Hello,

We sell large decorative clocks to homes, hotels and cafés. We would like a round skeleton wall clock with open Roman numerals, two hands and a group of gears that visibly turn. The gears are there for the show. We expect to sell 5,000 a year.

It should be no more than 670 mm across and 110 mm deep from the wall, and weigh no more than 5 kg with its cells. The numerals must be at least 75 mm high. We like a deep, shadow-box look, so please set the dial at least 40 mm behind a clear front that keeps fingers and dust out. The colours are copper for the case, black for the dial, gold for the hands and hour markers, and bronze for the gears.

Every gear should turn at between 1 and 6 turns a minute, which is quick enough to notice and slow enough to be restful. The owner must be able to switch the gears off while the clock keeps time. Everything runs on ordinary AA cells, changed without a tool. A set should keep the gears turning day and night for at least twelve weeks.

One person hangs the clock on a single 4 mm wall screw with an 8 mm head, which stands about 5 mm off the wall. They can't see the screw while doing it. The hanging must bear four times the clock's weight, and the case must sit flat on the wall.

It is used in dry, heated rooms. A repairer with a screwdriver should be able to take out the clear front and the works, and put them back without harming the case.

Regards

**Design reasoning**

Heights are from the dial's front, positive toward the viewer.

**1. What the limits mean**

- The 5 kg limit governs the materials, because a clear front this wide takes much of it. The design comes to 4.5 kg, so the hanging must bear 4 × 4.5 × 9.81 = 177 N, taken as 180 N.
- Twelve weeks is 2,016 hours. Two AA cells in series hold about 2,400 mAh, so the gear drive may draw 2,400 / 2,016 = 1.2 mA.

**2. Two drives, so that the show can stop**

The minute shaft could drive the gears, but it turns once an hour. One turn a minute needs a 60:1 step-up, which leaves a sixtieth of its small torque. The gears would also have no switch of their own.

A bought quartz movement therefore drives only the hands, on one cell. A separate motor drives the gears on two. A brushed motor drawing 20 mA would empty its cells in 120 hours, so I specify a clock-type stepping gear motor: 3 V, 1 mA, 4 rpm, 2 N mm.

**3. A gear train that cannot lock**

- The motor's 20-tooth gear turns a 34-tooth gear at 4 × 20/34 = 2.35 rpm. That one turns two more 34-tooth gears and the 48-tooth centre gear. The centre gear runs at 1.67 rpm and turns three 48-tooth gears.
- The train branches but never closes a loop, so small errors of position cannot jam it.
- Module 1.55 makes the gears 77.5, 55.8 and 34.1 mm across, large enough to be seen. Backlash is 0.5 mm before paint.
- A 117 mm front wheel is glued to the centre gear. Its 25 mm bore clears the sleeve's flange, so it goes on after the movement's nut is tight.

**4. Gears inside the dial's thickness**

The gears stand in a window of the 8 mm dial, their tooth faces level with its front. A 6 mm plate behind carries their pins, the movement and the motor.

The movement's bush is 23 mm long. The thrust washer, sleeve, washer and nut need 18.5 mm of it. A full 6 mm of plate makes 24.5 mm, which is too much, so the movement sits in a 3 mm pocket. The pocket also stops it turning.

The window's neck has 10 mm corner radii. With sharp corners, 54.5 mm from the axis, the dial could not pass over the front wheel, whose radius is 58.5 mm.

**5. Numerals that carry the clock**

The numerals are the spokes between the centre disc and the minute track, 85.5 mm high. The case hangs through them. If XII alone took 180 N, its three 8.2 mm widths at the X's crossing would see 180 / (3 × 8.2 × 8) = 0.9 MPa in plain tension. The glass sits about 50 mm further forward, and the bending that this puts into the numerals must still be worked out.

A 2 mm steel dial would weigh about 1.1 kg more and take the clock past 5 kg. MDF also gives the depth that the gears need, and suits dry, heated rooms.

**6. Clear front and shadow-box depth**

- The pane is 3 mm float glass, 566 mm across: π × 283² × 3 mm³ × 0.0025 g/mm³ = 1.89 kg. Acrylic would save about 1 kg but scratches when wiped. Glass of 4 mm adds 0.63 kg and breaks the mass limit.
- The glass lies 47.4 mm in front of the dial, held off by a black plywood hoop in a 4 mm groove. Foam between glass and bezel is squeezed from 6 to 4 mm and takes up tolerances.

**7. A case that opens again**

The rim is 0.6 mm steel, 600 mm across and 95 mm deep, weighing about 1.1 kg. At 1 mm it would add 0.7 kg and miss the limit. A rolled and welded hoop wastes less sheet, but leaves a seam to dress and still needs its steps formed. I choose spinning and accept that about half the blank is offcut.

Lugs folded over the works would be bent again at every repair. Instead, six steel tabs hook inside the rim's flat back flange and are screwed to the dial. With the screws out they slide free. Foam bought at 40 kPa or less when squeezed by a third pushes with at most 10,556 mm² × 0.04 = 422 N, or 70 N per tab.

**8. Finding a screw that nobody sees**

A plain keyhole must be aimed. The steel hanger has a 34 mm V along its lower edge that leads the screw into a 4.5 mm slot. Its back is level with the rim's, so both can touch the wall.

The 180 N acts 25 mm behind the plate and lifts the hanger's lower edge. The screws sit low, 26 mm from the upper edge, so each sees about 180 × 25 / 26 / 2 = 87 N of pull. They pass through the plate into the dial.

**9. Light hands**

Both hands are 0.5 mm aluminium and reach 208 and 152 mm. They pass 3 mm apart. The hour hand grips an acetal pipe by a drawn collar, and the minute hand sits on flats under a cap nut. The hands' imbalance has yet to be calculated, to set the torque that the movement is bought to.

**Making, at 5,000 clocks a year**

- Rim: spun on a split mandrel, trimmed and painted. It needs one sheet thickness and rounded corners.
- Dial and gear plate: routed and drilled MDF, painted. Inside corners keep the cutter's radius. The plate is machined in one set-up, so the gear centres stay true.
- Liner: bending plywood, cut, bent and painted, with one seam.
- Gears, front wheel and studs: moulded ABS, painted. Webs are 2.2 mm, relief is on the front, and hubs have draft.
- Sleeve: moulded acetal.
- Gear pins: cold-headed brass with rolled knurl and thread.
- Hands: stamped aluminium, painted. Tabs and hanger: stamped steel, zinc plated.
- Bought: pane, foam, movement, motor, battery box, lead clip, cells, washers, nuts and screws.

**Assembly**

1. Put each idler gear and a washer on its pin, press the pin into the plate, and fit washer and nut behind.
2. Fit the motor, small gear, battery box and leads.
3. Fit the movement, thrust washer, centre gear, sleeve, washer and nut. Glue on the front wheel.
4. Glue and screw the dial to the plate. Add the hanger, studs, liner and hands.
5. Lay the rim face down. Put in foam, edged glass and works.
6. Press the dial down, slide in the tabs and screw them.
7. Fit the cells and run the clock.

**Check against the brief**

- Across, at most 670 mm: met, 600.
- Depth, at most 110 mm: met, 95.
- Mass, at most 5 kg: met, 4.5 by calculation.
- Numerals, at least 75 mm: met, 85.5.
- Dial at least 40 mm behind the front: met, 47.4 to the glass.
- Fingers and dust kept off the front: met by the pane. The back is open, so some dust can enter there. That stays open: the case needs a back cover, unless the buyer accepts the wall as one.
- Colours: met by paint.
- Gears at 1 to 6 rpm: met, 1.67 to 4.
- Gears off while time runs: met. The switch is on the back, so the clock must come off the wall.
- Twelve weeks on a set: 2,400 / 1 = 2,400 hours, or 100 days, if the motor meets its purchase specification. To be tested.
- AA cells without a tool: met. One snaps into the movement, two lie under a sliding lid.
- Blind hanging on a 4 mm screw: met within 15 mm either side.
- Four times the weight: to be tested once the numerals' bending is known, above all the screws' hold in MDF.
- Flat on the wall: not shown. The 2 mm sheet leaves 3 mm of the screw's 5 mm, and the top leans out by any play under the head. Ask the buyer for the head's height and set the hanger's web to suit.
- Repair with a screwdriver: met, six screws.

Trade-offs I accept, and one point still open:

- At the ends of the tolerances, I estimate backlash of 0.1 to 1.0 mm in one mesh and end play of 0.05 to 0.65 mm.
- The hour hand's seat is only 1.7 mm long, so its grip needs a test. This is not settled: if the hand slips, the collar must be longer.
- The motor's two screw heads show beside the lowest gear.

design.py (build123d, millimetres) builds the pieces and their assembly, and ends with product, the parts list, where each made piece names the folder of its shop programs. Its other words: bodies: what moves as one, the first standing still; joins: how the copies of a body hold; joints: a tree, each at 0 in the pose drawn; holds_by: the pair that keeps a setting, or hand, or load; flexible: thin and springy; couples: gears, screws, belts and cables; cables: drawn only; order: each copy with the way it comes from, and how far; show: about six seconds of the product at work; stands: false if it is held, hung or bolted down; mounted: what a wall, door or bench holds; comes_out: pulls right out; in_place: wound, tied or threaded where it sits; yearly: how many are made in a year; spec: the ratings, loads, sizes and flows of such a product; tolerances: datums, sizes and fits that matter, by piece.

FILE: design.py
from math import acos, atan2, cos, degrees, pi, radians, sin, tan

from build123d import *

# Sizes are on the clock face: x to three o'clock, y to twelve, z toward the viewer, z = 0 on the dial's front.

# Rim, pane and liner
RIM_R, RIM_T, RIM_CORNER = 300, 0.6, 2.5
OPENING_R, BEZEL_R, BAND_R = 272, 286, 291
FRONT_Z, STEP_Z, FLARE_Z, BACK_Z = 55, 46, -26, -40
FLARE_R, LIP_W, LIP_ANGLE = 6, 3.5, 35
BACK_FLANGE = 8  # it lies flat on the wall, and the tabs hook under it
TAPE_R, TAPE_W, TAPE_T = 283, 6, 4  # foam 6 thick, squeezed between bezel and glass
PANE_R, PANE_T, EDGING_T = 283, 3, 2  # a foam edging centres the glass and gives with its size
PANE_Z = FRONT_Z - RIM_T - TAPE_T - PANE_T
LINER_R, LINER_T, LINER_GAP = 281, 3, 0.2
GROOVE_DEEP, GLUE = 4, 0.1  # the liner's seat in the dial
LINER_H = PANE_Z + GROOVE_DEEP

DIAL_T, DIAL_R, TRACK_R, DISC_R = 8, 288.5, 250, 164.5
SLOT_R0, SLOT_R1, SLOT_CORNER, MINUTE_BAR, HOUR_BAR = 254.5, 267.5, 3, 5.5, 11
CROTCH_R = 1.6  # inside corners of the numerals
FOOT_Y, HEAD_Y, THICK, THIN = 168, 248, 8.2, 5
NUMERALS = {  # hour: strokes as (x at the foot, x at the head, width)
    1: [(0, 0, THICK)],
    2: [(-10, -10, THICK), (10, 10, THICK)],
    3: [(-15.5, -15.5, THICK), (0, 0, THICK), (15.5, 15.5, THICK)],
    4: [(-15.5, -15.5, THICK), (16.5, 2.5, THIN), (19.5, 24.5, THICK)],
    5: [(-1, -15.5, THICK), (2, 18, THIN)],
    6: [(-19.5, -26.5, THICK), (-16.5, -3, THIN), (14, 14, THICK)],
    7: [(-24.5, -32, THICK), (-21, -8, THIN), (7, 7, THICK), (21, 21, THICK)],
    8: [(-27, -37.5, THICK), (-23.5, -13, THIN), (-0.5, -0.5, THICK), (13.5, 13.5, THICK), (27.5, 27.5, THICK)],
    9: [(-16, -16, THICK), (19, -3.5, THIN), (4, 20, THICK)],
    10: [(9.5, -17.5, THICK), (-14.5, 16.5, THIN)],
    11: [(-9.5, -24.5, THICK), (-25.5, -1, THIN), (11.5, 11.5, THICK)],
    12: [(-12, -29.5, THICK), (-28, -5, THIN), (7, 7, THICK), (21, 21, THICK)],
}
WINDOW_SIDE, WINDOW_TOP, WINDOW_BOTTOM, WINDOW_CORNER = 125, 40, -131, 4
LOBE_NECK, LOBE_SIDE, LOBE_TOP, LOBE_BLEND = 37, (55.5, 84), 127, 10
DOT_R, DOT_D, DOT_DEEP = 147.5, 7, 3.5
HOUR_STUD, SMALL_STUD, SMALL_STUDS = (13, 4.5), (8, 3), [(-50.5, 49), (50.5, 49)]  # across and high; the small ones' places
PEG_D, PEG_HOLE, STEM_L, STUD_WALL, STUD_LAND = 2.5, 2.6, 5, 1.8, 0.8

# Gear plate, tabs and hanger
PLATE_R, PLATE_T, PILOT_DEEP, SINK_D = 160, 6, 6, 5
PLATE_BACK = -DIAL_T - PLATE_T
TAB_ANGLES, TAB_R = range(0, 360, 60), BAND_R - RIM_T - 0.1
TAB_T, TAB_W, TAB_FOOT, TAB_TOE, TAB_BEND, TAB_HOLE_X = 1.5, 14, 18, 7, 1, 13
TAB_HIGH, TAB_SLOT = -DIAL_T - BACK_Z - RIM_T, (4.6, 3.2)  # the slot lets the tab slide out against the band
HANGER_T, HANGER_L, HANGER_W, HANGER_TOP, HANGER_BEND, SHEET_CORNER = 2, 76, 40, 44, 2, 3
HANGER_Y, HANGER_HIGH, HANGER_HOLES, HANGER_HOLE = 135, PLATE_BACK - BACK_Z, [(-30, -6), (30, -6)], 4.2  # screws low, where the feet lift
KEY_MOUTH, KEY_W, KEY_L = 34, 4.5, 8  # a V leads the 4 mm wall screw from the lower edge into the slot

# All gears
MODULE, PRESSURE, BACKLASH, DEDENDUM = 1.55, 20, 0.5, 1.4
LARGE, MEDIUM, SMALL = 48, 34, 20  # teeth; the centre gear has as many as a large one
GEAR_Z, GEAR_T, WEB_T, RELIEF, DRAFT, FIT_DRAFT = -3, 3, 2.2, 1, 1, 0.5
BOSS_D, BOSS_TOP, PIN_HEAD_D, PIN_LAND, PIN_DOME = 9, 6, 7, 0.8, 1.8
HUB_D, BORE_D, PIN_D, WASHER_T, END_PLAY = 8, 4.5, 4.3, 0.8, 0.4
HUB_L = DIAL_T + GEAR_Z - WASHER_T - END_PLAY / 2
PIN_L = HUB_L + BOSS_TOP + END_PLAY
NECK_D, NECK_L, PIN_HOLE = 2.7, 5, 2.6  # knurling raises the neck to about 2.95
SHANK_D, SHANK_PITCH, SHANK_L, PIN_LEAD = 2.5, 0.45, 11, 0.3  # thread M2.5

# Large, medium and small gear
LARGE_RIM, LARGE_WINDOW, LARGE_CORNER, SPOKE_W = 32, (20.5, 30), 2.5, 4
STAR_R, STAR_WAIST, SCALLOP_R, STAR_DIMPLE_R, STAR_DIMPLE_D = 19.5, 14.5, 14, 15.5, 3.2
ROSETTE_TEETH, ROSETTE_ROOT, ROSETTE_TIP, ROSETTE_BED = 16, 7, 9.2, 10.2
MEDIUM_RIM, MEDIUM_HOLE_R, MEDIUM_HOLE_D, MEDIUM_RING = 22.3, 17.5, 7.5, (13, 7.5)
MEDIUM_SLOT = 14.2, 20.8, 20, 70, 1.5  # radii, angles, corner
LINK, LINK_R, LINK_ANGLE, LINK_EYE = (8.5, 12.5, -32, 32, 0.8), 10.5, 22, 1.8  # outline as for the slot, and the eyes
SMALL_RIM, SMALL_HOLE_R, SMALL_HOLE_D = 12, 8.8, 5.5
SPOT_D, SPOT_DEEP, LARGE_SPOT_R, SMALL_SPOT = 2.8, 0.4, 30, (8, 135)  # shallow round marks in the webs

# Centre gear, its sleeve and the front wheel
CENTRE_HOLE_R, CENTRE_HOLE_D = 22, 16
CENTRE_BORE, CENTRE_HUB_D, POST_R, POST_ANGLE, POST_D, PEG_L = 13, 17, 16.5, 30, 5.5, 3
SLEEVE_D, SLEEVE_L, FLANGE_D, FLANGE_T = CENTRE_BORE - 0.15, 13, 23, 2  # journal
THRUST_T = 1  # washer under sleeve and centre gear
FLANGE_Z = THRUST_T + SLEEVE_L - DIAL_T
WHEEL_Z, WHEEL_TURN, WHEEL_BORE, WHEEL_BEAD, BEAD_W = 6, 25, 25, 51.5, 2.5
WHEEL_TEETH, WHEEL_ROOT, WHEEL_TIP, COG_FOOT, COG_TOP, COG_ANGLE = 24, 53.5, 58.5, 8.5, 5, 4
WHEEL_HOLE_R, WHEEL_HOLE_D = 35, 20
WHEEL_WINDOW, WHEEL_PAD = (25, 46, 21, 69, 4), (13, 21, -38, 38, 2.5)  # radii, angles, corner
DIMPLE_R, DIMPLE_ANGLE, DIMPLE_D, DIMPLE_DEEP = 17, 19, 4.5, 0.8

# Quartz movement: bush M8 x 0.75, acetal hour pipe 5.0, minute shaft 3.5 x 2.8
CASE_W, CASE_DEEP, CASE_CORNER, BAY_Y, BAY_FLOOR = 56, 16, 4, -19, 1
BUSH_D, BUSH_L, BUSH_HOLE, BUSH_WASHER_D, BUSH_WASHER_T, POCKET_W, POCKET_DEEP = 8, 23, 8.3, 14, 0.5, 56.5, 3
PIPE_D, PIPE_L, SHAFT_D, SHAFT_FLATS, SHAFT_SEAT, SHAFT_L = 5, 25.5, 3.5, 2.8, 28.5, 32
CASE_Z = PLATE_BACK + POCKET_DEEP
CELL_D, CELL_L, BAY_L = 14.3, 50.3, 52.6  # IEC R6 (AA) and its bay

# Hands; a blade's edge is a chain of arcs through (length, half width)
HAND_T, HAND_HUB_D, TAIL_W, TAIL_D, TIP_R = 0.5, 16.5, 4.6, 15, 0.9
HOUR_L, HOUR_TAIL, SPADE_X, SPADE_D = 152, 25, 115.5, 12
HOUR_BLADE = [(5, 2.2), (45, 5.7), (75, 3.6), (95, 1.8), (112, 1.7), (115, 3), (118, 5.4), (127, 2.7), (137, 1.5)]
MINUTE_L, MINUTE_TAIL, MINUTE_ANGLE = 208, 43.5, 148
MINUTE_BLADE = [(5, 3.8), (62, 7), (125, 4), (160, 2), (190, 1.1)]
HOUR_ANGLE = 60 - (90 - MINUTE_ANGLE) % 360 / 12
HOUR_HOLE, COLLAR_H, MINUTE_PLAY = PIPE_D - 0.04, 1.2, 0.06  # the acetal pipe gives under the collar
HOUR_Z, MINUTE_Z = CASE_Z + PIPE_L - HAND_T, CASE_Z + SHAFT_SEAT

# Gear motor and battery box: a clock-type stepper, which gives 2 N mm at 4 rpm for 3 mW; the train takes 0.4 N mm
MOTOR_L, MOTOR_W, MOTOR_H, MOTOR_MID = 68, 50, 20, (-4, -8.5)
MOTOR_TURN, MOTOR_SCREWS_APART = 14, 60
DRIVE_D, DRIVE_FLAT, DRIVE_L, DRIVE_GRIP, DRIVE_HUB_D, DRIVE_HUB_L = 5, 4, 12, 0.05, 9, 5
DRIVE_SLIT, DRIVE_LAND, DRIVE_PLAY = 1.3, 3, 0.05  # the slit hub grips at its mouth, and is eased beyond; it springs off the core pin
BOX_L, BOX_W, BOX_H, BOX_AT, BOX_BAY_X, BOX_FLOOR = 67, 35, 18.5, (-56, 40), -6, 1.8
BOX_TAPE = 60, 30, 1
CLIP_AT, LEAD_D = (-38, -50), 1.4
LID_L, CELL_PITCH, SWITCH_AT, SWITCH_THROW = 55, 14.6, (27.5, 0, BOX_H), 3

BEHIND = Rot(Y=180)
UP, DOWN = [(Align.CENTER, Align.CENTER, a) for a in (Align.MIN, Align.MAX)]


def polar(r, angle):
    return r * cos(radians(angle)), r * sin(radians(angle))


def mesh(mate, teeth, way, turn):
    """Place, teeth and turn of a gear that stands in that direction from its mate, tooth in gap."""
    (x, y), mate_teeth, mate_turn = mate
    dx, dy = polar(MODULE * (teeth + mate_teeth) / 2, way)
    pitch = 360 / teeth
    tooth = way + 180 + pitch / 2 + (way - mate_turn) * mate_teeth / teeth
    return (x + dx, y + dy), teeth, tooth + pitch * round((turn - tooth) / pitch)


# The train: name, mate, teeth, direction from the mate, turn as it stands
TRAIN = {"centre": ((0, 0), LARGE, 52)}
for name, mate, *setting in [
    ("top", "centre", LARGE, 90, 155), ("right", "centre", LARGE, -4.5, 5), ("left", "centre", LARGE, 184.5, 60),
    ("middle", "centre", MEDIUM, -84.5, 67), ("low right", "middle", MEDIUM, -13, 12), ("low left", "middle", MEDIUM, 193, 0),
    ("drive", "middle", SMALL, -103.5, 48),
]:
    TRAIN[name] = mesh(TRAIN[mate], *setting)
IDLERS = ["top", "right", "left", "middle", "low right", "low left"]
PINS = [TRAIN[name][0] for name in IDLERS]
MOTOR_AT = Location((*TRAIN["drive"][0], PLATE_BACK), MOTOR_TURN)
MOTOR_HOLES = [(MOTOR_MID[0] + side * MOTOR_SCREWS_APART / 2, MOTOR_MID[1]) for side in (-1, 1)]
MOTOR_SCREWS = [tuple((MOTOR_AT * Pos(p)).position)[:2] for p in MOTOR_HOLES]
HOUR_STUDS = [polar(DOT_R, 30 * hour) for hour in range(12)]
DOTS = [polar(DOT_R, 6 * minute) for minute in range(60) if minute % 5]
MOTOR_TAGS = [(x, MOTOR_MID[1] + MOTOR_W / 2, -4) for x in (-28, -20)]
PLATE_SCREWS = [polar(DOT_R, 45 + 90 * k) for k in range(4)]
HANGER_SCREWS = [(x, HANGER_Y + y) for x, y in HANGER_HOLES]
TAB_SCREWS = [polar(TAB_R - TAB_HOLE_X, angle) for angle in TAB_ANGLES]
DIAL_PILOTS = [(1.7, PLATE_SCREWS), (2, TAB_SCREWS), (2.5, HANGER_SCREWS)]
PLATE_HOLES = [(2.2, MOTOR_SCREWS), (2.5, HANGER_SCREWS), (PIN_HOLE, PINS), (2.9, PLATE_SCREWS),
               (BUSH_HOLE, [(0, 0)]), (12, [TRAIN["drive"][0]])]


def ring(outer, inner, height):
    with BuildPart() as part:
        with BuildSketch():
            Circle(outer)
            Circle(inner, mode=Mode.SUBTRACT)
        extrude(amount=height)
    return part.part


def sector(r0, r1, start, end, corner, bars=(0, 0)):
    """An opening between two radii and two angles, less half a bar at each end."""
    with BuildSketch() as opening:
        Circle(r1)
        Circle(r0, mode=Mode.SUBTRACT)
        for angle, bar in zip((start + 90, end - 90), bars):
            split(bisect_by=Plane(polar(bar / 2, angle), z_dir=polar(1, angle)))
        fillet(vertices(), corner)
    return opening.sketch


def rim_line(inset):
    """The rim's section from the opening to the back edge, so far under its outer face."""
    slope = radians(LIP_ANGLE)
    bezel, band, skirt = BEZEL_R - inset, BAND_R - inset, RIM_R - inset
    front, step, flare, back = FRONT_Z - inset, STEP_Z - inset, FLARE_Z - inset, BACK_Z + inset
    convex, concave = RIM_CORNER - inset, RIM_CORNER - RIM_T + inset
    lip = LIP_W + inset * tan(slope / 2)
    with BuildLine(mode=Mode.PRIVATE) as line:
        FilletPolyline((OPENING_R, front - lip * tan(slope)), (OPENING_R + lip, front), (bezel, front), (bezel, step), (band, step),
                       (band, flare), (skirt, flare), (skirt, back), (RIM_R - BACK_FLANGE, back),
                       radius=[convex, convex, concave, convex, FLARE_R + inset, convex, convex])
    return line.wire()


def make_rim():
    outside, inside = rim_line(0), rim_line(RIM_T)
    with BuildPart() as rim:
        with BuildSketch(Plane.XZ):
            with BuildLine():
                add([outside, inside])
                Line(outside @ 0, inside @ 0)
                Line(outside @ 1, inside @ 1)
            make_face()
        revolve(axis=Axis.Z)
    return rim.part


def make_tab():
    """Its foot is screwed to the dial's back, its leg centres the band, and its toe hooks under the rim's back flange."""
    half = TAB_T / 2
    with BuildPart() as tab:
        with BuildSketch(Plane.XZ):
            with BuildLine():
                FilletPolyline((-TAB_FOOT, -half), (-half, -half), (-half, half - TAB_HIGH), (TAB_TOE, half - TAB_HIGH), radius=TAB_BEND + half)
            trace(line_width=TAB_T)
        extrude(amount=TAB_W / 2, both=True)
        fillet(edges().filter_by(Axis.Z).group_by(SortBy.LENGTH)[0], SHEET_CORNER)
        with BuildSketch():
            with Locations((-TAB_HOLE_X, 0)):
                SlotOverall(*TAB_SLOT)
        extrude(amount=-TAB_T, mode=Mode.SUBTRACT)
    return tab.part


def make_liner():
    with BuildPart() as liner:
        add(ring(LINER_R + LINER_T, LINER_R, LINER_H))
        Box(RIM_R, LINER_GAP, LINER_H, align=(Align.MIN, Align.CENTER, Align.MIN), mode=Mode.SUBTRACT)
    return liner.part


def minute_slots():
    """The five slots between three o'clock and two."""
    bars = [HOUR_BAR, *[MINUTE_BAR] * 4, HOUR_BAR]
    return [sector(SLOT_R0, SLOT_R1, 6 * k, 6 * k + 6, SLOT_CORNER, bars[k:k + 2]).face() for k in range(5)]


def numeral_gaps():
    """All that is open between disc and minute track."""
    with BuildSketch() as gaps:
        Circle(TRACK_R)
        Circle(DISC_R, mode=Mode.SUBTRACT)
        for hour, strokes in NUMERALS.items():
            for foot, head, width in strokes:
                with Locations(Rot(Z=-30 * hour) * Pos((foot + head) / 2, (FOOT_Y + HEAD_Y) / 2)):
                    Rectangle(width, 1.3 * (HEAD_Y - FOOT_Y), degrees(atan2(foot - head, HEAD_Y - FOOT_Y)), mode=Mode.SUBTRACT)
        fillet(vertices(), CROTCH_R)
    return gaps.faces()


def window():
    with BuildSketch() as lobe:
        with BuildLine():
            side = [(-LOBE_SIDE[0], LOBE_SIDE[1]), LOBE_SIDE]
            Polyline(side[0], (-LOBE_NECK, WINDOW_TOP), (-WINDOW_SIDE, WINDOW_TOP))
            ThreePointArc((-WINDOW_SIDE, WINDOW_TOP), (0, WINDOW_BOTTOM), (WINDOW_SIDE, WINDOW_TOP))
            Polyline((WINDOW_SIDE, WINDOW_TOP), (LOBE_NECK, WINDOW_TOP), side[1])
            ThreePointArc(side[1], (0, LOBE_TOP), side[0])
        make_face()
        corners = vertices().sort_by_distance((0, 0, 0))
        fillet(corners[:4], LOBE_BLEND)
        fillet([vertices().sort_by_distance(corner)[0] for corner in corners[4:]], WINDOW_CORNER)
    return lobe.face()


def make_dial():
    slots, openings = minute_slots(), [*numeral_gaps(), window()]
    with BuildPart() as dial:
        Cylinder(DIAL_R, DIAL_T, align=DOWN)
        with Locations((0, 0, -GROOVE_DEEP)):
            add(ring(LINER_R + LINER_T + GLUE, LINER_R - GLUE, GROOVE_DEEP), mode=Mode.SUBTRACT)
        with BuildSketch():
            add(openings)
            with PolarLocations(0, 12):
                add(slots)
        extrude(amount=-DIAL_T, mode=Mode.SUBTRACT)
        with Locations(DOTS):
            Hole(DOT_D / 2, DOT_DEEP)
        with Locations(HOUR_STUDS + SMALL_STUDS):
            Hole(PEG_HOLE / 2)
        for d, places in DIAL_PILOTS:
            with Locations([(x, y, -DIAL_T) for x, y in places]):
                Cylinder(d / 2, PILOT_DEEP, align=UP, mode=Mode.SUBTRACT)
    return dial.part


def make_gear_plate():
    """The back is at z = 0. The pocket keeps the movement from turning."""
    with BuildPart() as plate:
        Cylinder(PLATE_R, PLATE_T, align=UP)
        with BuildSketch():
            RectangleRounded(POCKET_W, POCKET_W, CASE_CORNER)
        extrude(amount=POCKET_DEEP, mode=Mode.SUBTRACT)
        for d, places in PLATE_HOLES:
            with Locations(places):
                Hole(d / 2)
        with Locations(PLATE_SCREWS):
            Cone(SINK_D / 2, 0, SINK_D / 2, align=UP, mode=Mode.SUBTRACT)
    return plate.part


def keyhole():
    with BuildSketch() as key:
        Polygon((-KEY_MOUTH / 2, -HANGER_W / 2), (KEY_MOUTH / 2, -HANGER_W / 2), (KEY_W / 2, 0), (-KEY_W / 2, 0), align=None)
        with Locations((0, KEY_L / 2)):
            SlotCenterToCenter(KEY_L, KEY_W, 90)
    return key.face()


def make_hanger():
    key, web, low, high = keyhole(), (HANGER_TOP - HANGER_T) / 2, HANGER_T / 2, HANGER_HIGH - HANGER_T / 2
    with BuildPart() as hanger:
        with BuildSketch(Plane.XZ):
            with BuildLine():
                FilletPolyline((-HANGER_L / 2, low), (-web, low), (-web, high), (web, high), (web, low), (HANGER_L / 2, low), radius=HANGER_BEND + low)
            trace(line_width=HANGER_T)
        extrude(amount=HANGER_W / 2, both=True)
        fillet(edges().filter_by(Axis.Z).group_by(SortBy.LENGTH)[0], SHEET_CORNER)
        extrude(key, HANGER_HIGH, mode=Mode.SUBTRACT)
        with Locations(HANGER_HOLES):
            Hole(HANGER_HOLE / 2)
    return hanger.part


def toothed_disc(teeth, rim_r):
    """Involute teeth on a raised rim round a thinner web. The back is at z = 0, and a tooth points along x."""
    pitch = MODULE * teeth / 2
    base, root, tip = pitch * cos(radians(PRESSURE)), pitch - DEDENDUM * MODULE, pitch + MODULE

    def involute(r):
        angle = acos(min(base / r, 1))
        return degrees(tan(angle) - angle)

    half = degrees((pi * MODULE - BACKLASH) / (4 * pitch)) + involute(pitch)
    with BuildPart() as disc:
        with BuildSketch():
            with BuildLine():  # each flank is one arc through the involute
                flanks = [[polar(r, 360 * k / teeth + side * (half - involute(r))) for r in (tip, pitch, root)[::side]]
                          for k in range(teeth) for side in (-1, 1)]
                add([Edge.make_three_point_arc(*flank) for flank in flanks])
                add([Edge.make_line(flanks[k - 1][2], flank[0]) for k, flank in enumerate(flanks)])
            make_face()
        extrude(amount=GEAR_T)
        with Locations((0, 0, WEB_T)):
            Cylinder(rim_r, GEAR_T, align=UP, mode=Mode.SUBTRACT)
    return disc.part


def drafted(d, height, draft=DRAFT):
    with BuildPart() as boss:
        Cone(d / 2, d / 2 - height * tan(radians(draft)), height, align=UP)
    return boss.part


def bore(d):
    """A running bore, which opens both ways from the mould's parting at the web's front."""
    half = drafted(d, SLEEVE_L, -FIT_DRAFT)
    return Pos(Z=WEB_T) * (half + BEHIND * half)


def make_large_gear():
    opening = sector(*LARGE_WINDOW, 0, 60, LARGE_CORNER, (SPOKE_W, SPOKE_W))
    with BuildPart() as gear:
        add(toothed_disc(LARGE, LARGE_RIM))
        with BuildSketch():
            with PolarLocations(0, 6):
                add(opening)
        extrude(amount=WEB_T, mode=Mode.SUBTRACT)
        with BuildSketch(Plane.XY.offset(WEB_T)):  # star
            Circle(STAR_R)
            with PolarLocations(STAR_WAIST + SCALLOP_R, 6, 30):
                Circle(SCALLOP_R, mode=Mode.SUBTRACT)
            Circle(ROSETTE_BED, mode=Mode.SUBTRACT)
        extrude(amount=RELIEF)
        with BuildSketch(Plane.XY.offset(WEB_T)):  # rosette in the form of a pinion
            Polygon(*[polar(r, 360 * (k + part) / ROSETTE_TEETH) for k in range(ROSETTE_TEETH)
                      for r, part in ((ROSETTE_ROOT, -0.3), (ROSETTE_TIP, -0.15), (ROSETTE_TIP, 0.15), (ROSETTE_ROOT, 0.3))], align=None)
        extrude(amount=1.5 * RELIEF)
        with Locations((0, 0, WEB_T)):
            with PolarLocations(STAR_DIMPLE_R, 6):
                Cylinder(STAR_DIMPLE_D / 2, RELIEF, align=UP, mode=Mode.SUBTRACT)
            with PolarLocations(LARGE_SPOT_R, 2):
                Cylinder(SPOT_D / 2, SPOT_DEEP, align=DOWN, mode=Mode.SUBTRACT)
        add([drafted(BOSS_D, BOSS_TOP), BEHIND * drafted(HUB_D, HUB_L)])
        add(bore(BORE_D), mode=Mode.SUBTRACT)
    return gear.part

def make_medium_gear():
    opening, link = sector(*MEDIUM_SLOT), sector(*LINK)
    with BuildPart() as gear:
        add(toothed_disc(MEDIUM, MEDIUM_RIM))
        with BuildSketch():
            with PolarLocations(0, 4):
                add(opening)
            with PolarLocations(MEDIUM_HOLE_R, 4):
                Circle(MEDIUM_HOLE_D / 2)
        extrude(amount=WEB_T, mode=Mode.SUBTRACT)
        with Locations((0, 0, WEB_T)):
            add(ring(*MEDIUM_RING, RELIEF / 2))
        with BuildSketch(Plane.XY.offset(WEB_T + RELIEF / 2)):  # four links with an eye at each end
            with PolarLocations(0, 4):
                add(link)
                with Locations(polar(LINK_R, -LINK_ANGLE), polar(LINK_R, LINK_ANGLE)):
                    Circle(LINK_EYE / 2, mode=Mode.SUBTRACT)
        extrude(amount=RELIEF / 2)
        add([drafted(BOSS_D, BOSS_TOP), BEHIND * drafted(HUB_D, HUB_L)])
        add(bore(BORE_D), mode=Mode.SUBTRACT)
    return gear.part


def flatted(d, flat, length):
    """A D-shaft along z."""
    with BuildPart() as shaft:
        Cylinder(d / 2, length, align=UP)
        split(bisect_by=Plane.YZ.offset(flat - d / 2), keep=Keep.BOTTOM)
    return shaft.part


def dome(d, height):
    ball = (d * d / 4 + height * height) / (2 * height)
    with BuildPart() as cap:
        with Locations((0, 0, height - ball)):
            Sphere(ball)
        split(bisect_by=Plane.XY)
    return cap.part


def make_small_gear():
    """The drive gear: its blind D-bore is pushed home on the motor's shaft; the slit hub keeps it on, and the flat takes the torque."""
    eased = PLATE_BACK + DRIVE_L - GEAR_Z + DRIVE_HUB_L - DRIVE_LAND
    with BuildPart() as gear:
        add(toothed_disc(SMALL, SMALL_RIM))
        with PolarLocations(SMALL_HOLE_R, 4):
            Hole(SMALL_HOLE_D / 2)
        with Locations((*polar(*SMALL_SPOT), WEB_T)):
            Cylinder(SPOT_D / 2, SPOT_DEEP, align=DOWN, mode=Mode.SUBTRACT)
        Cylinder(PIN_HEAD_D / 2, GEAR_T, align=UP)
        add([Pos(Z=GEAR_T) * dome(PIN_HEAD_D, PIN_DOME), BEHIND * drafted(DRIVE_HUB_D, DRIVE_HUB_L)])
        with Locations((0, 0, PLATE_BACK - GEAR_Z)):
            add(flatted(DRIVE_D - DRIVE_GRIP, DRIVE_FLAT - DRIVE_GRIP, DRIVE_L), mode=Mode.SUBTRACT)
        with Locations((0, 0, DRIVE_LAND - DRIVE_HUB_L)):
            add(flatted(DRIVE_D + DRIVE_PLAY, DRIVE_FLAT + DRIVE_PLAY, eased), mode=Mode.SUBTRACT)
        with BuildSketch(Plane.XY.offset(-DRIVE_HUB_L)):
            Rectangle(2 * DRIVE_HUB_D, DRIVE_SLIT)
        extrude(amount=DRIVE_HUB_L, taper=FIT_DRAFT, mode=Mode.SUBTRACT)
    return gear.part


def make_centre_gear():
    post, hub = WHEEL_Z - GEAR_Z - WEB_T, HUB_L + WASHER_T - THRUST_T
    with BuildPart() as gear:
        add(toothed_disc(LARGE, LARGE_RIM))
        with PolarLocations(CENTRE_HOLE_R, 6):
            Hole(CENTRE_HOLE_D / 2)
        add([drafted(CENTRE_HUB_D, SLEEVE_L - hub - END_PLAY), BEHIND * drafted(CENTRE_HUB_D, hub)])
        add(bore(CENTRE_BORE), mode=Mode.SUBTRACT)
        with Locations((0, 0, WEB_T)):
            with PolarLocations(POST_R, 3, POST_ANGLE):  # hollow posts for the front wheel's pegs
                add(drafted(POST_D, post))
                add(drafted(PEG_HOLE, post, -FIT_DRAFT), mode=Mode.SUBTRACT)
    return gear.part


def make_front_wheel():
    opening, pad = sector(*WHEEL_WINDOW), sector(*WHEEL_PAD)
    with BuildPart() as wheel:
        with BuildSketch():
            Circle(WHEEL_ROOT)
            with PolarLocations(0, WHEEL_TEETH, COG_ANGLE):
                Polygon((WHEEL_BEAD, -COG_FOOT / 2), (WHEEL_TIP, -COG_TOP / 2), (WHEEL_TIP, COG_TOP / 2), (WHEEL_BEAD, COG_FOOT / 2), align=None)
            with PolarLocations(0, 4):
                add(opening, mode=Mode.SUBTRACT)
            with PolarLocations(WHEEL_HOLE_R, 4):
                Circle(WHEEL_HOLE_D / 2, mode=Mode.SUBTRACT)
            Circle(WHEEL_BORE / 2, mode=Mode.SUBTRACT)
        extrude(amount=WEB_T)
        with BuildSketch(Plane.XY.offset(WEB_T)):  # bead and dimpled pads
            Circle(WHEEL_BEAD)
            Circle(WHEEL_BEAD - BEAD_W, mode=Mode.SUBTRACT)
            with PolarLocations(0, 4):
                add(pad)
        extrude(amount=RELIEF)
        with Locations([(*polar(DIMPLE_R, 90 * k + side * DIMPLE_ANGLE), WEB_T + RELIEF) for k in range(4) for side in (-1, 1)]):
            add(BEHIND * dome(DIMPLE_D, DIMPLE_DEEP), mode=Mode.SUBTRACT)
        with PolarLocations(POST_R, 3, POST_ANGLE - WHEEL_TURN):
            add(BEHIND * drafted(PEG_D, PEG_L))
    return wheel.part


def make_sleeve():
    """The centre gear's journal. The movement's nut clamps it, and its flange keeps the gear on."""
    with BuildPart() as sleeve:
        Cylinder(FLANGE_D / 2, FLANGE_T, align=UP)
        add(BEHIND * drafted(SLEEVE_D, SLEEVE_L, FIT_DRAFT))
        Hole(BUSH_HOLE / 2)
        add(BEHIND * drafted(BUSH_HOLE, SLEEVE_L, -FIT_DRAFT), mode=Mode.SUBTRACT)
    return sleeve.part


def make_gear_pin():
    """A nut behind the plate draws the shoulder at z = 0 onto a washer; the knurled neck keeps the pin from turning."""
    with BuildPart() as pin:
        Cylinder(SHANK_D / 2, SHANK_L, align=DOWN)
        chamfer(edges().sort_by(Axis.Z)[0], PIN_LEAD)
        Cylinder(NECK_D / 2, NECK_L, align=DOWN)
        Cylinder(PIN_D / 2, PIN_L, align=UP)
        with Locations((0, 0, PIN_L)):
            Cylinder(PIN_HEAD_D / 2, PIN_LAND, align=UP)
            add(Pos(Z=PIN_LAND) * dome(PIN_HEAD_D, PIN_DOME))
    return pin.part


def stud(d, height, hollow):
    root = height - STUD_WALL / 2
    with BuildPart() as part:
        Cylinder(d / 2, STUD_LAND, align=UP)
        add(Pos(Z=STUD_LAND) * dome(d, height - STUD_LAND))
        if hollow:
            add(dome(d - 2 * STUD_WALL, height - STUD_WALL), mode=Mode.SUBTRACT)
        add(Pos(Z=root) * BEHIND * drafted(PEG_D, root + STEM_L, FIT_DRAFT))
    return part.part


def make_hour_stud():
    return stud(*HOUR_STUD, hollow=True)


def make_small_stud():
    return stud(*SMALL_STUD, hollow=False)


def hand_outline(length, tail, blade, spade=False):
    with BuildSketch() as outline:
        with BuildLine():
            for k in range(0, len(blade) - 1, 2):
                ThreePointArc(*blade[k:k + 3])
            Line(blade[-1], (length - TIP_R, TIP_R))
            RadiusArc((length - TIP_R, TIP_R), (length, 0), TIP_R)
            Polyline(blade[0], (0, TAIL_W / 2), (-tail, TAIL_W / 2), (-tail, 0))
            mirror(about=Plane.XZ)
        make_face()
        Circle(HAND_HUB_D / 2)
        with Locations((-tail, 0)):
            Circle(TAIL_D / 2)
        if spade:
            with Locations((SPADE_X, 0)):
                Circle(SPADE_D / 2)
    return outline.face()


def minute_seat(play):
    with BuildSketch() as seat:
        Circle((SHAFT_D + play) / 2)
        Rectangle(2 * SHAFT_D, SHAFT_FLATS + play, mode=Mode.INTERSECT)
    return seat.face()


def make_hour_hand():
    """Its drawn collar is pushed on the hour pipe until the blade is flush with the pipe's end."""
    outline = hand_outline(HOUR_L, HOUR_TAIL, HOUR_BLADE, spade=True)
    with BuildPart() as hand:
        extrude(outline, HAND_T)
        Cylinder((HOUR_HOLE + HAND_T) / 2, COLLAR_H, align=DOWN)
        Hole(HOUR_HOLE / 2)
    return hand.part


def make_minute_hand():
    outline, seat = hand_outline(MINUTE_L, MINUTE_TAIL, MINUTE_BLADE), minute_seat(MINUTE_PLAY)
    with BuildPart() as hand:
        extrude(outline, HAND_T)
        extrude(seat, HAND_T, mode=Mode.SUBTRACT)
    return hand.part


# Bought parts
def make_pane():
    with BuildPart() as pane:
        Cylinder(PANE_R, PANE_T, align=UP)
    return pane.part


def make_glazing_tape():
    return ring(TAPE_R, TAPE_R - TAPE_W, TAPE_T)


def make_movement():
    with BuildPart() as case:
        Box(CASE_W, CASE_W, CASE_DEEP, align=DOWN)
        fillet(edges().filter_by(Axis.Z), CASE_CORNER)
        with Locations((0, BAY_Y, -BAY_FLOOR)):  # cell bay, with a lip that the cell snaps past
            Box(BAY_L, CELL_D + 0.5, CASE_DEEP, align=DOWN, mode=Mode.SUBTRACT)
            with Locations((0, -7.4, -10)):
                Cylinder(0.75, 20, rotation=(0, 90, 0))
        with Locations((12, 9, -CASE_DEEP)):  # setting knob in its recess
            add(ring(8, 7.2, 2.5), mode=Mode.SUBTRACT)
            with PolarLocations(7.2, 18):
                Cylinder(0.6, 2.5, align=UP, mode=Mode.SUBTRACT)
        Cylinder(BUSH_D / 2, BUSH_L, align=UP)
        Cylinder(PIPE_D / 2 + 0.1, BUSH_L, align=UP, mode=Mode.SUBTRACT)
    return case.part


def make_hour_pipe():
    with BuildPart() as pipe:
        Cylinder(PIPE_D / 2, PIPE_L, align=UP)
        chamfer(edges().sort_by(Axis.Z)[-1], 0.1)
        Hole(SHAFT_D / 2 + 0.1)
    return pipe.part


def make_minute_shaft():
    seat = minute_seat(0)
    with BuildPart() as shaft:
        Cylinder(SHAFT_D / 2, SHAFT_SEAT, align=UP)
        extrude(seat, SHAFT_L)
    return shaft.part


def make_hand_nut():
    with BuildPart() as nut:
        Cylinder(3.5, 2.5, align=UP)
        chamfer(edges().filter_by(GeomType.CIRCLE), 0.3)
        Cylinder(2.5, 3.5, align=UP)
        add(Pos(Z=3.5) * dome(5, 1.5))
        Cylinder(SHAFT_D / 2, 3.6, align=UP, mode=Mode.SUBTRACT)
    return nut.part


def make_nut(d, flats, high):
    with BuildPart() as nut:
        with BuildSketch():
            RegularPolygon(flats / 2, 6, major_radius=False)
            Circle(d / 2, mode=Mode.SUBTRACT)
        extrude(amount=high)
    return nut.part


def make_motor():
    with BuildPart() as motor:
        with Locations(MOTOR_MID):
            Box(MOTOR_L, MOTOR_W, MOTOR_H, align=DOWN)
        fillet(edges().filter_by(Axis.Z), 5)
        with Locations(MOTOR_TAGS):
            Box(2.8, 8, 0.5)
        with Locations(MOTOR_HOLES):
            Hole(1, 7)
        Hole(DRIVE_D / 2 + 0.05, 6)
    return motor.part


def make_motor_shaft():
    with BuildPart() as shaft:
        Cylinder(DRIVE_D / 2, 6, align=DOWN)
        add(flatted(DRIVE_D, DRIVE_FLAT, DRIVE_L))
    return shaft.part


def dovetail(play):
    with BuildPart() as tail:
        with BuildSketch(Plane((-BOX_L / 2, 0, BOX_H), x_dir=(0, 1, 0), z_dir=(1, 0, 0))):
            Trapezoid(BOX_W - 2 - 2 * play, 1.8, 60, align=(Align.CENTER, Align.MAX))
        extrude(amount=LID_L - play)
    return tail.part


def make_battery_box():
    with BuildPart() as box:
        Box(BOX_L, BOX_W, BOX_H, align=UP)
        fillet(edges().filter_by(Axis.Z), 1.5)
        with Locations((BOX_BAY_X, 0, BOX_FLOOR)):  # cell bay
            Box(BAY_L, 2 * CELL_D + 0.8, BOX_H, align=UP, mode=Mode.SUBTRACT)
        add(dovetail(0), mode=Mode.SUBTRACT)
        with Locations(SWITCH_AT):
            Box(3.6, 4.8 + SWITCH_THROW, 3.4, mode=Mode.SUBTRACT)
            with Locations((0, 0, -2.1)):
                Box(6.2, 4.8 + SWITCH_THROW, 1.2, mode=Mode.SUBTRACT)
    return box.part


def make_battery_lid():
    return dovetail(0.1)


def make_switch_knob():
    with BuildPart() as knob:
        with Locations((0, -SWITCH_THROW / 2)):
            Box(3.4, 4.8, 3.4)
            with Locations((0, 0, -2.2)):  # its foot runs under the slot's edges
                Box(6, 4.8, 1)
    return knob.part


def make_contact():
    """A leaf that stands on the end of a bay and presses on the cell."""
    with BuildPart() as leaf:
        with BuildSketch(Plane.YZ):
            Polygon((-6.5, 0), (-4, 0), (-1, 1.1), (1.5, 1.1), (1.5, 1.4), (-1.1, 1.4), (-4.1, 0.3), (-6.5, 0.3), align=None)
        extrude(amount=2.5, both=True)
    return leaf.part


def make_lead_clip():
    with BuildPart() as clip:
        Box(13, 13, 1, align=UP)
        Box(7, 6, 2 + LEAD_D, align=UP)
        with Locations((1, 0, 1)):
            Box(7, 6, LEAD_D, align=UP, mode=Mode.SUBTRACT)
    return clip.part


def make_cell():
    with BuildPart() as cell:
        Cylinder(CELL_D / 2, CELL_L - 1.2, align=UP)
        chamfer(edges().filter_by(GeomType.CIRCLE), 0.4)
        Cylinder(2.55, CELL_L, align=UP)
    return cell.part


def make_screw(d, length, head, high, point):
    """Pan head with a cross recess."""
    with BuildPart() as screw:
        Cylinder(head / 2, high, align=UP)
        fillet(edges().sort_by(Axis.Z)[-1], high / 2)
        Cylinder(d / 2, length - point, align=DOWN)
        with Locations((0, 0, -length)):
            Cone(d / 2 - point / 2, d / 2, point, align=UP)
        with Locations((0, 0, high)):
            with PolarLocations(0, 2, 0, 180):
                Box(head / 2, head / 8, high, mode=Mode.SUBTRACT)
    return screw.part


def make_wood_screw(d, length):
    with BuildPart() as screw:
        with BuildSketch(Plane.XZ):
            Polygon((0, 0), (0, -length), (0.1, -length), (d / 2, 1.2 * d - length), (d / 2, -d / 2), (d, 0), align=None)
        revolve(axis=Axis.Z)
        with PolarLocations(0, 2, 0, 180):
            Box(d, d / 4, d, mode=Mode.SUBTRACT)
    return screw.part


WALL = Location((0, 0, RIM_R), (90, 0, 0))  # the clock face, hung upright
GEAR = {name: WALL * Location((*place, GEAR_Z), turn) for name, (place, _, turn) in TRAIN.items()}
CASE, MOTOR = WALL * Pos(Z=CASE_Z), WALL * MOTOR_AT
BOX = WALL * Pos(*BOX_AT, PLATE_BACK - BOX_TAPE[2]) * BEHIND * Rot(Z=-90)
CLIP = WALL * Pos(*CLIP_AT, PLATE_BACK) * BEHIND
TABS = [WALL * Rot(Z=angle) * Pos(TAB_R, 0, -DIAL_T) for angle in TAB_ANGLES]
CELLS = [CASE * Pos(0, BAY_Y, -BAY_FLOOR - CELL_D / 2), *[BOX * Location((BOX_BAY_X, 0, BOX_FLOOR + CELL_D / 2), a) * Pos(Y=CELL_PITCH / 2) for a in (0, 180)]]
CONTACTS = [place * Rot(Y=a) * Pos(Z=-BAY_L / 2) for place in CELLS for a in (90, -90)]

if __name__ == "__main__":
    tab, hour_stud, small_stud, pin, cell = make_tab(), make_hour_stud(), make_small_stud(), make_gear_pin(), make_cell()
    large, medium, pin_washer, contact = make_large_gear(), make_medium_gear(), ring(4.5, 1.6, WASHER_T), make_contact()
    tab_screw, plate_screw, pin_nut = make_screw(2.9, 8, 5.5, 2.4, 2.3), make_wood_screw(2.5, 12), make_nut(SHANK_D, 5, 2)
    hanger_screw, motor_screw = make_screw(3.5, 13, 6.6, 2.9, 2.8), make_screw(2, 10, 4, 1.6, 0.3)
    assembly = Compound(children=[
        WALL * make_rim(),  # Rim-1
        *[place * tab for place in TABS],  # Tab
        WALL * Pos(Z=PANE_Z + PANE_T) * make_glazing_tape(),  # Glazing tape-1
        WALL * Pos(Z=PANE_Z) * make_pane(),  # Pane-1
        WALL * Pos(Z=PANE_Z) * ring(PANE_R + EDGING_T, PANE_R, PANE_T),  # Pane edging-1
        WALL * Pos(Z=-GROOVE_DEEP) * make_liner(),  # Liner-1
        WALL * make_dial(),  # Dial-1
        *[place * Pos(-TAB_HOLE_X, 0, -TAB_T) * BEHIND * tab_screw for place in TABS],  # Tab screw
        *[WALL * Pos(p) * hour_stud for p in HOUR_STUDS],  # Hour stud
        *[WALL * Pos(p) * small_stud for p in SMALL_STUDS],  # Small stud
        WALL * Pos(Z=PLATE_BACK) * make_gear_plate(),  # Gear plate-1
        *[WALL * Pos(*p, PLATE_BACK) * BEHIND * plate_screw for p in PLATE_SCREWS],  # Plate screw
        WALL * Pos(0, HANGER_Y, PLATE_BACK) * BEHIND * make_hanger(),  # Hanger-1
        *[WALL * Pos(*p, PLATE_BACK - HANGER_T) * BEHIND * hanger_screw for p in HANGER_SCREWS],  # Hanger screw
        GEAR["centre"] * make_centre_gear(),  # Centre gear-1
        GEAR["centre"] * Location((0, 0, WHEEL_Z - GEAR_Z), WHEEL_TURN) * make_front_wheel(),  # Front wheel-1
        *[GEAR[name] * large for name in IDLERS[:3]],  # Large gear
        *[GEAR[name] * medium for name in IDLERS[3:]],  # Medium gear
        GEAR["drive"] * make_small_gear(),  # Small gear-1
        *[WALL * Pos(*p, z) * pin_washer for z in (-DIAL_T, PLATE_BACK - WASHER_T) for p in PINS],  # Pin washer
        *[WALL * Pos(*p, WASHER_T - DIAL_T) * pin for p in PINS],  # Gear pin
        *[WALL * Pos(*p, PLATE_BACK - WASHER_T) * BEHIND * pin_nut for p in PINS],  # Pin nut
        WALL * Pos(Z=-DIAL_T) * ring(8, 4.2, THRUST_T),  # Thrust washer-1
        WALL * Pos(Z=FLANGE_Z) * make_sleeve(),  # Sleeve-1
        CASE * make_movement(),  # Movement-1
        CASE * make_hour_pipe(),  # Hour pipe-1
        CASE * Rot(Z=MINUTE_ANGLE) * make_minute_shaft(),  # Minute shaft-1
        WALL * Pos(Z=FLANGE_Z + FLANGE_T) * ring(BUSH_WASHER_D / 2, BUSH_HOLE / 2, BUSH_WASHER_T),  # Bush washer-1
        WALL * Pos(Z=FLANGE_Z + FLANGE_T + BUSH_WASHER_T) * make_nut(BUSH_D, 11, 2),  # Bush nut-1
        WALL * Location((0, 0, HOUR_Z), HOUR_ANGLE) * make_hour_hand(),  # Hour hand-1
        WALL * Location((0, 0, MINUTE_Z), MINUTE_ANGLE) * make_minute_hand(),  # Minute hand-1
        WALL * Pos(Z=MINUTE_Z + HAND_T) * make_hand_nut(),  # Hand nut-1
        MOTOR * make_motor(),  # Motor-1
        GEAR["drive"] * Pos(Z=PLATE_BACK - GEAR_Z) * make_motor_shaft(),  # Motor shaft-1
        *[WALL * Pos(*p, -DIAL_T) * motor_screw for p in MOTOR_SCREWS],  # Motor screw
        BOX * Box(*BOX_TAPE, align=DOWN),  # Box tape-1
        BOX * make_battery_box(),  # Battery box-1
        BOX * make_battery_lid(),  # Battery lid-1
        BOX * Pos(SWITCH_AT) * make_switch_knob(),  # Switch knob-1
        CLIP * make_lead_clip(),  # Lead clip-1
        *[place * contact for place in CONTACTS[:2]],  # Movement contact
        *[place * contact for place in CONTACTS[2:]],  # Box contact
        *[place * Rot(Y=90) * Pos(Z=-CELL_L / 2) * cell for place in CELLS],  # Cell
    ])


def at(place, *point):
    return list((place * Pos(*point)).position)


def copies(name, count):
    return [f"{name}-{k + 1}" for k in range(count)]


def put(way, *names):
    return {"put": names, "from": way, "travel": 110}


FRONT, BACK, ABOVE, BELOW = [0, -1, 0], [0, 1, 0], [0, 0, 1], [0, 0, -1]
COPPER, BRONZE, GOLD, BLACK = "#9c6240 paint", "#b9845a paint", "#d2a06c paint", "black paint"
QUARTZ = "quartz clock movement 1.5 V, 56 x 56 x 16, high torque, dial to 20, flatted minute shaft"
GEAR_MOTOR = "clock-type stepping gear motor with driver 3 V, 1 mA, 4 rpm, 2 N mm, 68 x 50 x 20, D-shaft 5"
HOLDER = "battery box with lid, switch and leads, 2 x AA, 3 V"

WHEELS = dict(zip(TRAIN, ["Centre gear-1", *copies("Large gear", 3), *copies("Medium gear", 3), "Small gear-1"]))
DRIVEN_BY = {"middle": "drive", "low right": "middle", "low left": "middle", "centre": "middle", "top": "centre", "right": "centre", "left": "centre"}

product = {
    "name": "Skeleton wall clock with turning gears",
    "yearly": 5000,
    "pieces": {
        "Rim": {"folder": "rim", "material": "steel DC01", "finish": COPPER},
        "Tab": {"folder": "tab", "material": "steel DC01", "finish": "zinc steel"},
        "Liner": {"folder": "liner", "material": "plywood", "finish": BLACK},
        "Dial": {"folder": "dial", "material": "MDF", "finish": BLACK},
        "Gear plate": {"folder": "gear_plate", "material": "MDF", "finish": BLACK},
        "Hanger": {"folder": "hanger", "material": "steel DC01", "finish": "zinc steel"},
        "Hour stud": {"folder": "hour_stud", "material": "ABS", "finish": GOLD},
        "Small stud": {"folder": "small_stud", "material": "ABS", "finish": GOLD},
        "Centre gear": {"folder": "centre_gear", "material": "ABS", "finish": BRONZE},
        "Front wheel": {"folder": "front_wheel", "material": "ABS", "finish": BRONZE},
        "Large gear": {"folder": "large_gear", "material": "ABS", "finish": BRONZE},
        "Medium gear": {"folder": "medium_gear", "material": "ABS", "finish": BRONZE},
        "Small gear": {"folder": "small_gear", "material": "ABS", "finish": BRONZE},
        "Gear pin": {"folder": "gear_pin", "material": "brass C260", "finish": "brass"},
        "Sleeve": {"folder": "sleeve", "material": "acetal (POM)", "finish": "black plastic"},
        "Hour hand": {"folder": "hour_hand", "material": "aluminium 5052-H32", "finish": GOLD},
        "Minute hand": {"folder": "minute_hand", "material": "aluminium 5052-H32", "finish": GOLD},
        "Pane": {"bought": "float glass disc 566 x 3, edge ground", "material": "glass", "finish": "clear", "grams": 1890},
        "Glazing tape": {"bought": "self-adhesive foam glazing tape 6 x 6", "material": "foam", "finish": "black rubber", "grams": 6},
        "Pane edging": {"bought": "self-adhesive foam tape 3 x 2", "material": "foam", "finish": "black rubber", "grams": 1},
        "Movement": {"bought": QUARTZ, "material": "ABS", "finish": "black plastic", "grams": 36,
                     "threads": [{"male": True, "d": BUSH_D, "pitch": 0.75, "from": [0, 0, 0], "to": [0, 0, BUSH_L]}]},
        "Hour pipe": {"bought": QUARTZ, "material": "acetal (POM)", "finish": "white plastic", "grams": 0.3},
        "Minute shaft": {"bought": QUARTZ, "material": "brass", "finish": "brass", "grams": 2,
                         "threads": [{"male": True, "d": SHAFT_D, "pitch": 0.35, "from": [0, 0, SHAFT_SEAT], "to": [0, 0, SHAFT_L]}]},
        "Hand nut": {"bought": "clock hand cap nut M3.5 x 0.35", "material": "brass", "finish": "brass", "grams": 0.8,
                     "threads": [{"male": False, "d": SHAFT_D, "pitch": 0.35, "from": [0, 0, 0], "to": [0, 0, 3.6]}]},
        "Bush nut": {"bought": "clock movement nut M8 x 0.75", "material": "brass", "finish": "brass", "grams": 1,
                     "threads": [{"male": False, "d": BUSH_D, "pitch": 0.75, "from": [0, 0, 0], "to": [0, 0, 2]}]},
        "Bush washer": {"bought": "brass washer 8.3 x 14 x 0.5", "material": "brass", "finish": "brass", "grams": 0.4},
        "Thrust washer": {"bought": "plastic washer M8, 8.4 x 16 x 1, thin, nylon", "material": "PA6", "finish": "white plastic", "grams": 0.2},
        "Pin washer": {"bought": "large or penny washer ISO7093 M3, 9 x 0.8, zinc steel", "material": "steel", "finish": "zinc steel", "grams": 0.3},
        "Motor": {"bought": GEAR_MOTOR, "material": "ABS", "finish": "black plastic", "grams": 40,
                  "threads": [{"male": False, "d": 2, "pitch": 0.4, "from": [*p, 0], "to": [*p, -6]} for p in MOTOR_HOLES]},
        "Motor shaft": {"bought": GEAR_MOTOR, "material": "steel", "finish": "steel", "grams": 2},
        "Battery box": {"bought": HOLDER, "material": "ABS", "finish": "black plastic", "grams": 18},
        "Battery lid": {"bought": HOLDER, "material": "ABS", "finish": "black plastic", "grams": 4},
        "Switch knob": {"bought": HOLDER, "material": "ABS", "finish": "grey plastic", "grams": 0.1},
        "Movement contact": {"bought": QUARTZ, "material": "spring steel", "finish": "nickel", "grams": 0.1, "flexible": True},
        "Box contact": {"bought": HOLDER, "material": "spring steel", "finish": "nickel", "grams": 0.1, "flexible": True},
        "Lead clip": {"bought": "self-adhesive cable clip 13 x 13", "material": "PA6", "finish": "black plastic", "grams": 0.3},
        "Box tape": {"bought": "double-sided foam tape 60 x 30 x 1", "material": "foam", "finish": "black rubber", "grams": 0.3},
        "Pin nut": {"bought": "ISO4032 M2.5"},  # locked with varnish
        "Cell": {"bought": "CELL AA"},
        "Tab screw": {"bought": "TAPPING 2.9x8"},
        "Plate screw": {"bought": "WOOD 2.5x12"},
        "Hanger screw": {"bought": "TAPPING 3.5x13"},
        "Motor screw": {"bought": "ISO7045 M2x10", "finish": "brass"},  # brass plated, locked with varnish
    },
    "bodies": {
        "frame": ["Hanger-1"], **{name: [WHEELS[name]] for name in IDLERS},
        "centre": ["Centre gear-1", "Front wheel-1"], "drive": ["Small gear-1", "Motor shaft-1"],
        "hour": ["Hour pipe-1", "Hour hand-1"], "minute": ["Minute shaft-1", "Minute hand-1", "Hand nut-1"],
        "lid": ["Battery lid-1"], "switch": ["Switch knob-1"],
    },
    "joins": [
        ["Glazing tape-1", "Rim-1", "glue"], ["Pane edging-1", "Pane-1", "glue"],  # self-adhesive
        ["Liner-1", "Dial-1", "glue"], ["Gear plate-1", "Dial-1", "glue"],
        *[[name, "Dial-1", "glue"] for name in copies("Hour stud", 12) + copies("Small stud", 2)],
        *[[name, "Gear plate-1", "press"] for name in copies("Gear pin", 6)],  # knurled
        ["Front wheel-1", "Centre gear-1", "glue"], ["Small gear-1", "Motor shaft-1", "press"],
        ["Box tape-1", "Gear plate-1", "glue"], ["Battery box-1", "Box tape-1", "glue"], ["Lead clip-1", "Gear plate-1", "glue"],  # self-adhesive
        ["Hour hand-1", "Hour pipe-1", "press"],
        ["Cell-1", "Movement-1", "snap"],
    ],
    "joints": [
        *[{"name": name, "type": "hinge", "on": "frame", "moves": name, "at": at(GEAR[name]), "axis": BACK} for name in ["drive", *DRIVEN_BY]],
        *[{"name": name, "type": "hinge", "on": "frame", "moves": name, "at": at(WALL), "axis": BACK, "holds_by": [shaft, "Movement-1"]}
          for name, shaft in (("minute", "Minute shaft-1"), ("hour", "Hour pipe-1"))],
        {"name": "lid", "type": "slide", "on": "frame", "moves": "lid", "at": at(BOX, 0, 0, BOX_H), "axis": ABOVE, "range": [0, LID_L], "comes_out": True},  # free after its own length
        {"name": "switch", "type": "slide", "on": "frame", "moves": "switch", "at": at(BOX, *SWITCH_AT), "axis": [-1, 0, 0], "range": [0, SWITCH_THROW]},
    ],
    "couples": [
        *[{"follows": name, "drive": mate, "ratio": -TRAIN[mate][1] / TRAIN[name][1], "between": [WHEELS[name], WHEELS[mate]]} for name, mate in DRIVEN_BY.items()],
        {"follows": "hour", "drive": "minute", "ratio": 1 / 12, "between": ["Hour pipe-1", "Minute shaft-1"]},  # through the motion work inside the movement
    ],
    "cables": [  # the box's two leads, soldered to the motor's tags
        {"d": LEAD_D, "finish": finish, "through": [["frame", at(BOX, BOX_L / 2, y, 4), BELOW], ["frame", at(CLIP, x, 0, 1 + LEAD_D / 2), BELOW],
                                                    ["frame", at(MOTOR * Pos(tag), 0, 4), BELOW]]}
        for finish, y, x, tag in zip(("red plastic", "black plastic"), (12.5, 10.5), (1, -1), MOTOR_TAGS)],
    "order": [
        {"put": ["Rim-1"]}, put(BACK, "Glazing tape-1"),
        {"group": "glass", "steps": [{"put": ["Pane-1"]}, {"put": ["Pane edging-1"], "in_place": "wound"}]}, put(BACK, "@glass"),
        {"group": "works", "steps": [
            {"put": ["Gear plate-1"]},
            *[step for k, name in enumerate(IDLERS, 1) for step in (  # gear and washer go on the pin, and the pin into its hole
                {"group": name, "steps": [{"put": [f"Gear pin-{k}"]}, put(BACK, WHEELS[name]), put(BACK, f"Pin washer-{k}")]}, put(FRONT, f"@{name}"))],
            put(BACK, *copies("Pin washer", 12)[6:]), put(BACK, *copies("Pin nut", 6)),
            put(BACK, "Motor-1", "Motor shaft-1"), put(FRONT, *copies("Motor screw", 2)), put(FRONT, "Small gear-1"),
            put(BACK, "Box tape-1"), put(BACK, "Battery box-1", "Switch knob-1", *copies("Box contact", 4)), put(BACK, "Lead clip-1"),
            put(BACK, "Movement-1", "Hour pipe-1", "Minute shaft-1", *copies("Movement contact", 2)),
            *[put(FRONT, name) for name in ("Thrust washer-1", "Centre gear-1", "Sleeve-1", "Bush washer-1", "Bush nut-1", "Front wheel-1", "Dial-1")],
            put(BACK, *copies("Plate screw", 4)), put(BACK, "Hanger-1"), put(BACK, *copies("Hanger screw", 2)),
            put(FRONT, *copies("Hour stud", 12), *copies("Small stud", 2)),
            *[put(FRONT, name) for name in ("Liner-1", "Hour hand-1", "Minute hand-1", "Hand nut-1")],
        ]},
        put(BACK, "@works"),  # the dial's edge is pressed down on the foam as each tab slides under the flange
        *[{"put": [name], "path": [at(Rot(X=90) * Rot(Z=angle), -TAB_TOE), [0, 2 * TAB_HIGH, 0]]} for name, angle in zip(copies("Tab", 6), TAB_ANGLES)],
        put(BACK, *copies("Tab screw", 6)), *[put(BACK, name) for name in copies("Cell", 3)], put(ABOVE, "Battery lid-1"),
    ],
    "show": [{"move": {"switch": SWITCH_THROW}, "seconds": 0.5}, {"move": {"drive": 720, "minute": 360}, "seconds": 5.5, "steady": True}],
    "tolerances": {  # both bores stay tight over their whole band: nothing else turns the hour hand, or keeps the small gear on
        "Hour hand": {"features": [{"at": [HOUR_HOLE / 2, 0, -COLLAR_H / 2], "size": [-0.025, 0.01]}]},
        "Small gear": {"features": [{"at": [0, (DRIVE_D - DRIVE_GRIP) / 2, DRIVE_LAND / 2 - DRIVE_HUB_L], "size": [-0.045, 0.03]}]},
    },
    "stands": False,
    "mounted": ["Hanger-1"],  # it hangs by its slot on the owner's wall screw
    "spec": {"size": [2 * RIM_R, FRONT_Z - BACK_Z, 2 * RIM_R], "grams": 4500,
             "volts": 3, "watts": 0.003, "run_hours": 2400,  # the gears, on their two cells; the hands run a year on their own 1.5 V cell
             "work": [{"drive": "drive", "by": "motor", "out": "centre", "travel": 360 * SMALL / LARGE, "rated": 2}],
             "loads": [{"on": "Rim-1", "newtons": 180, "way": BELOW}]},  # four times its weight
}
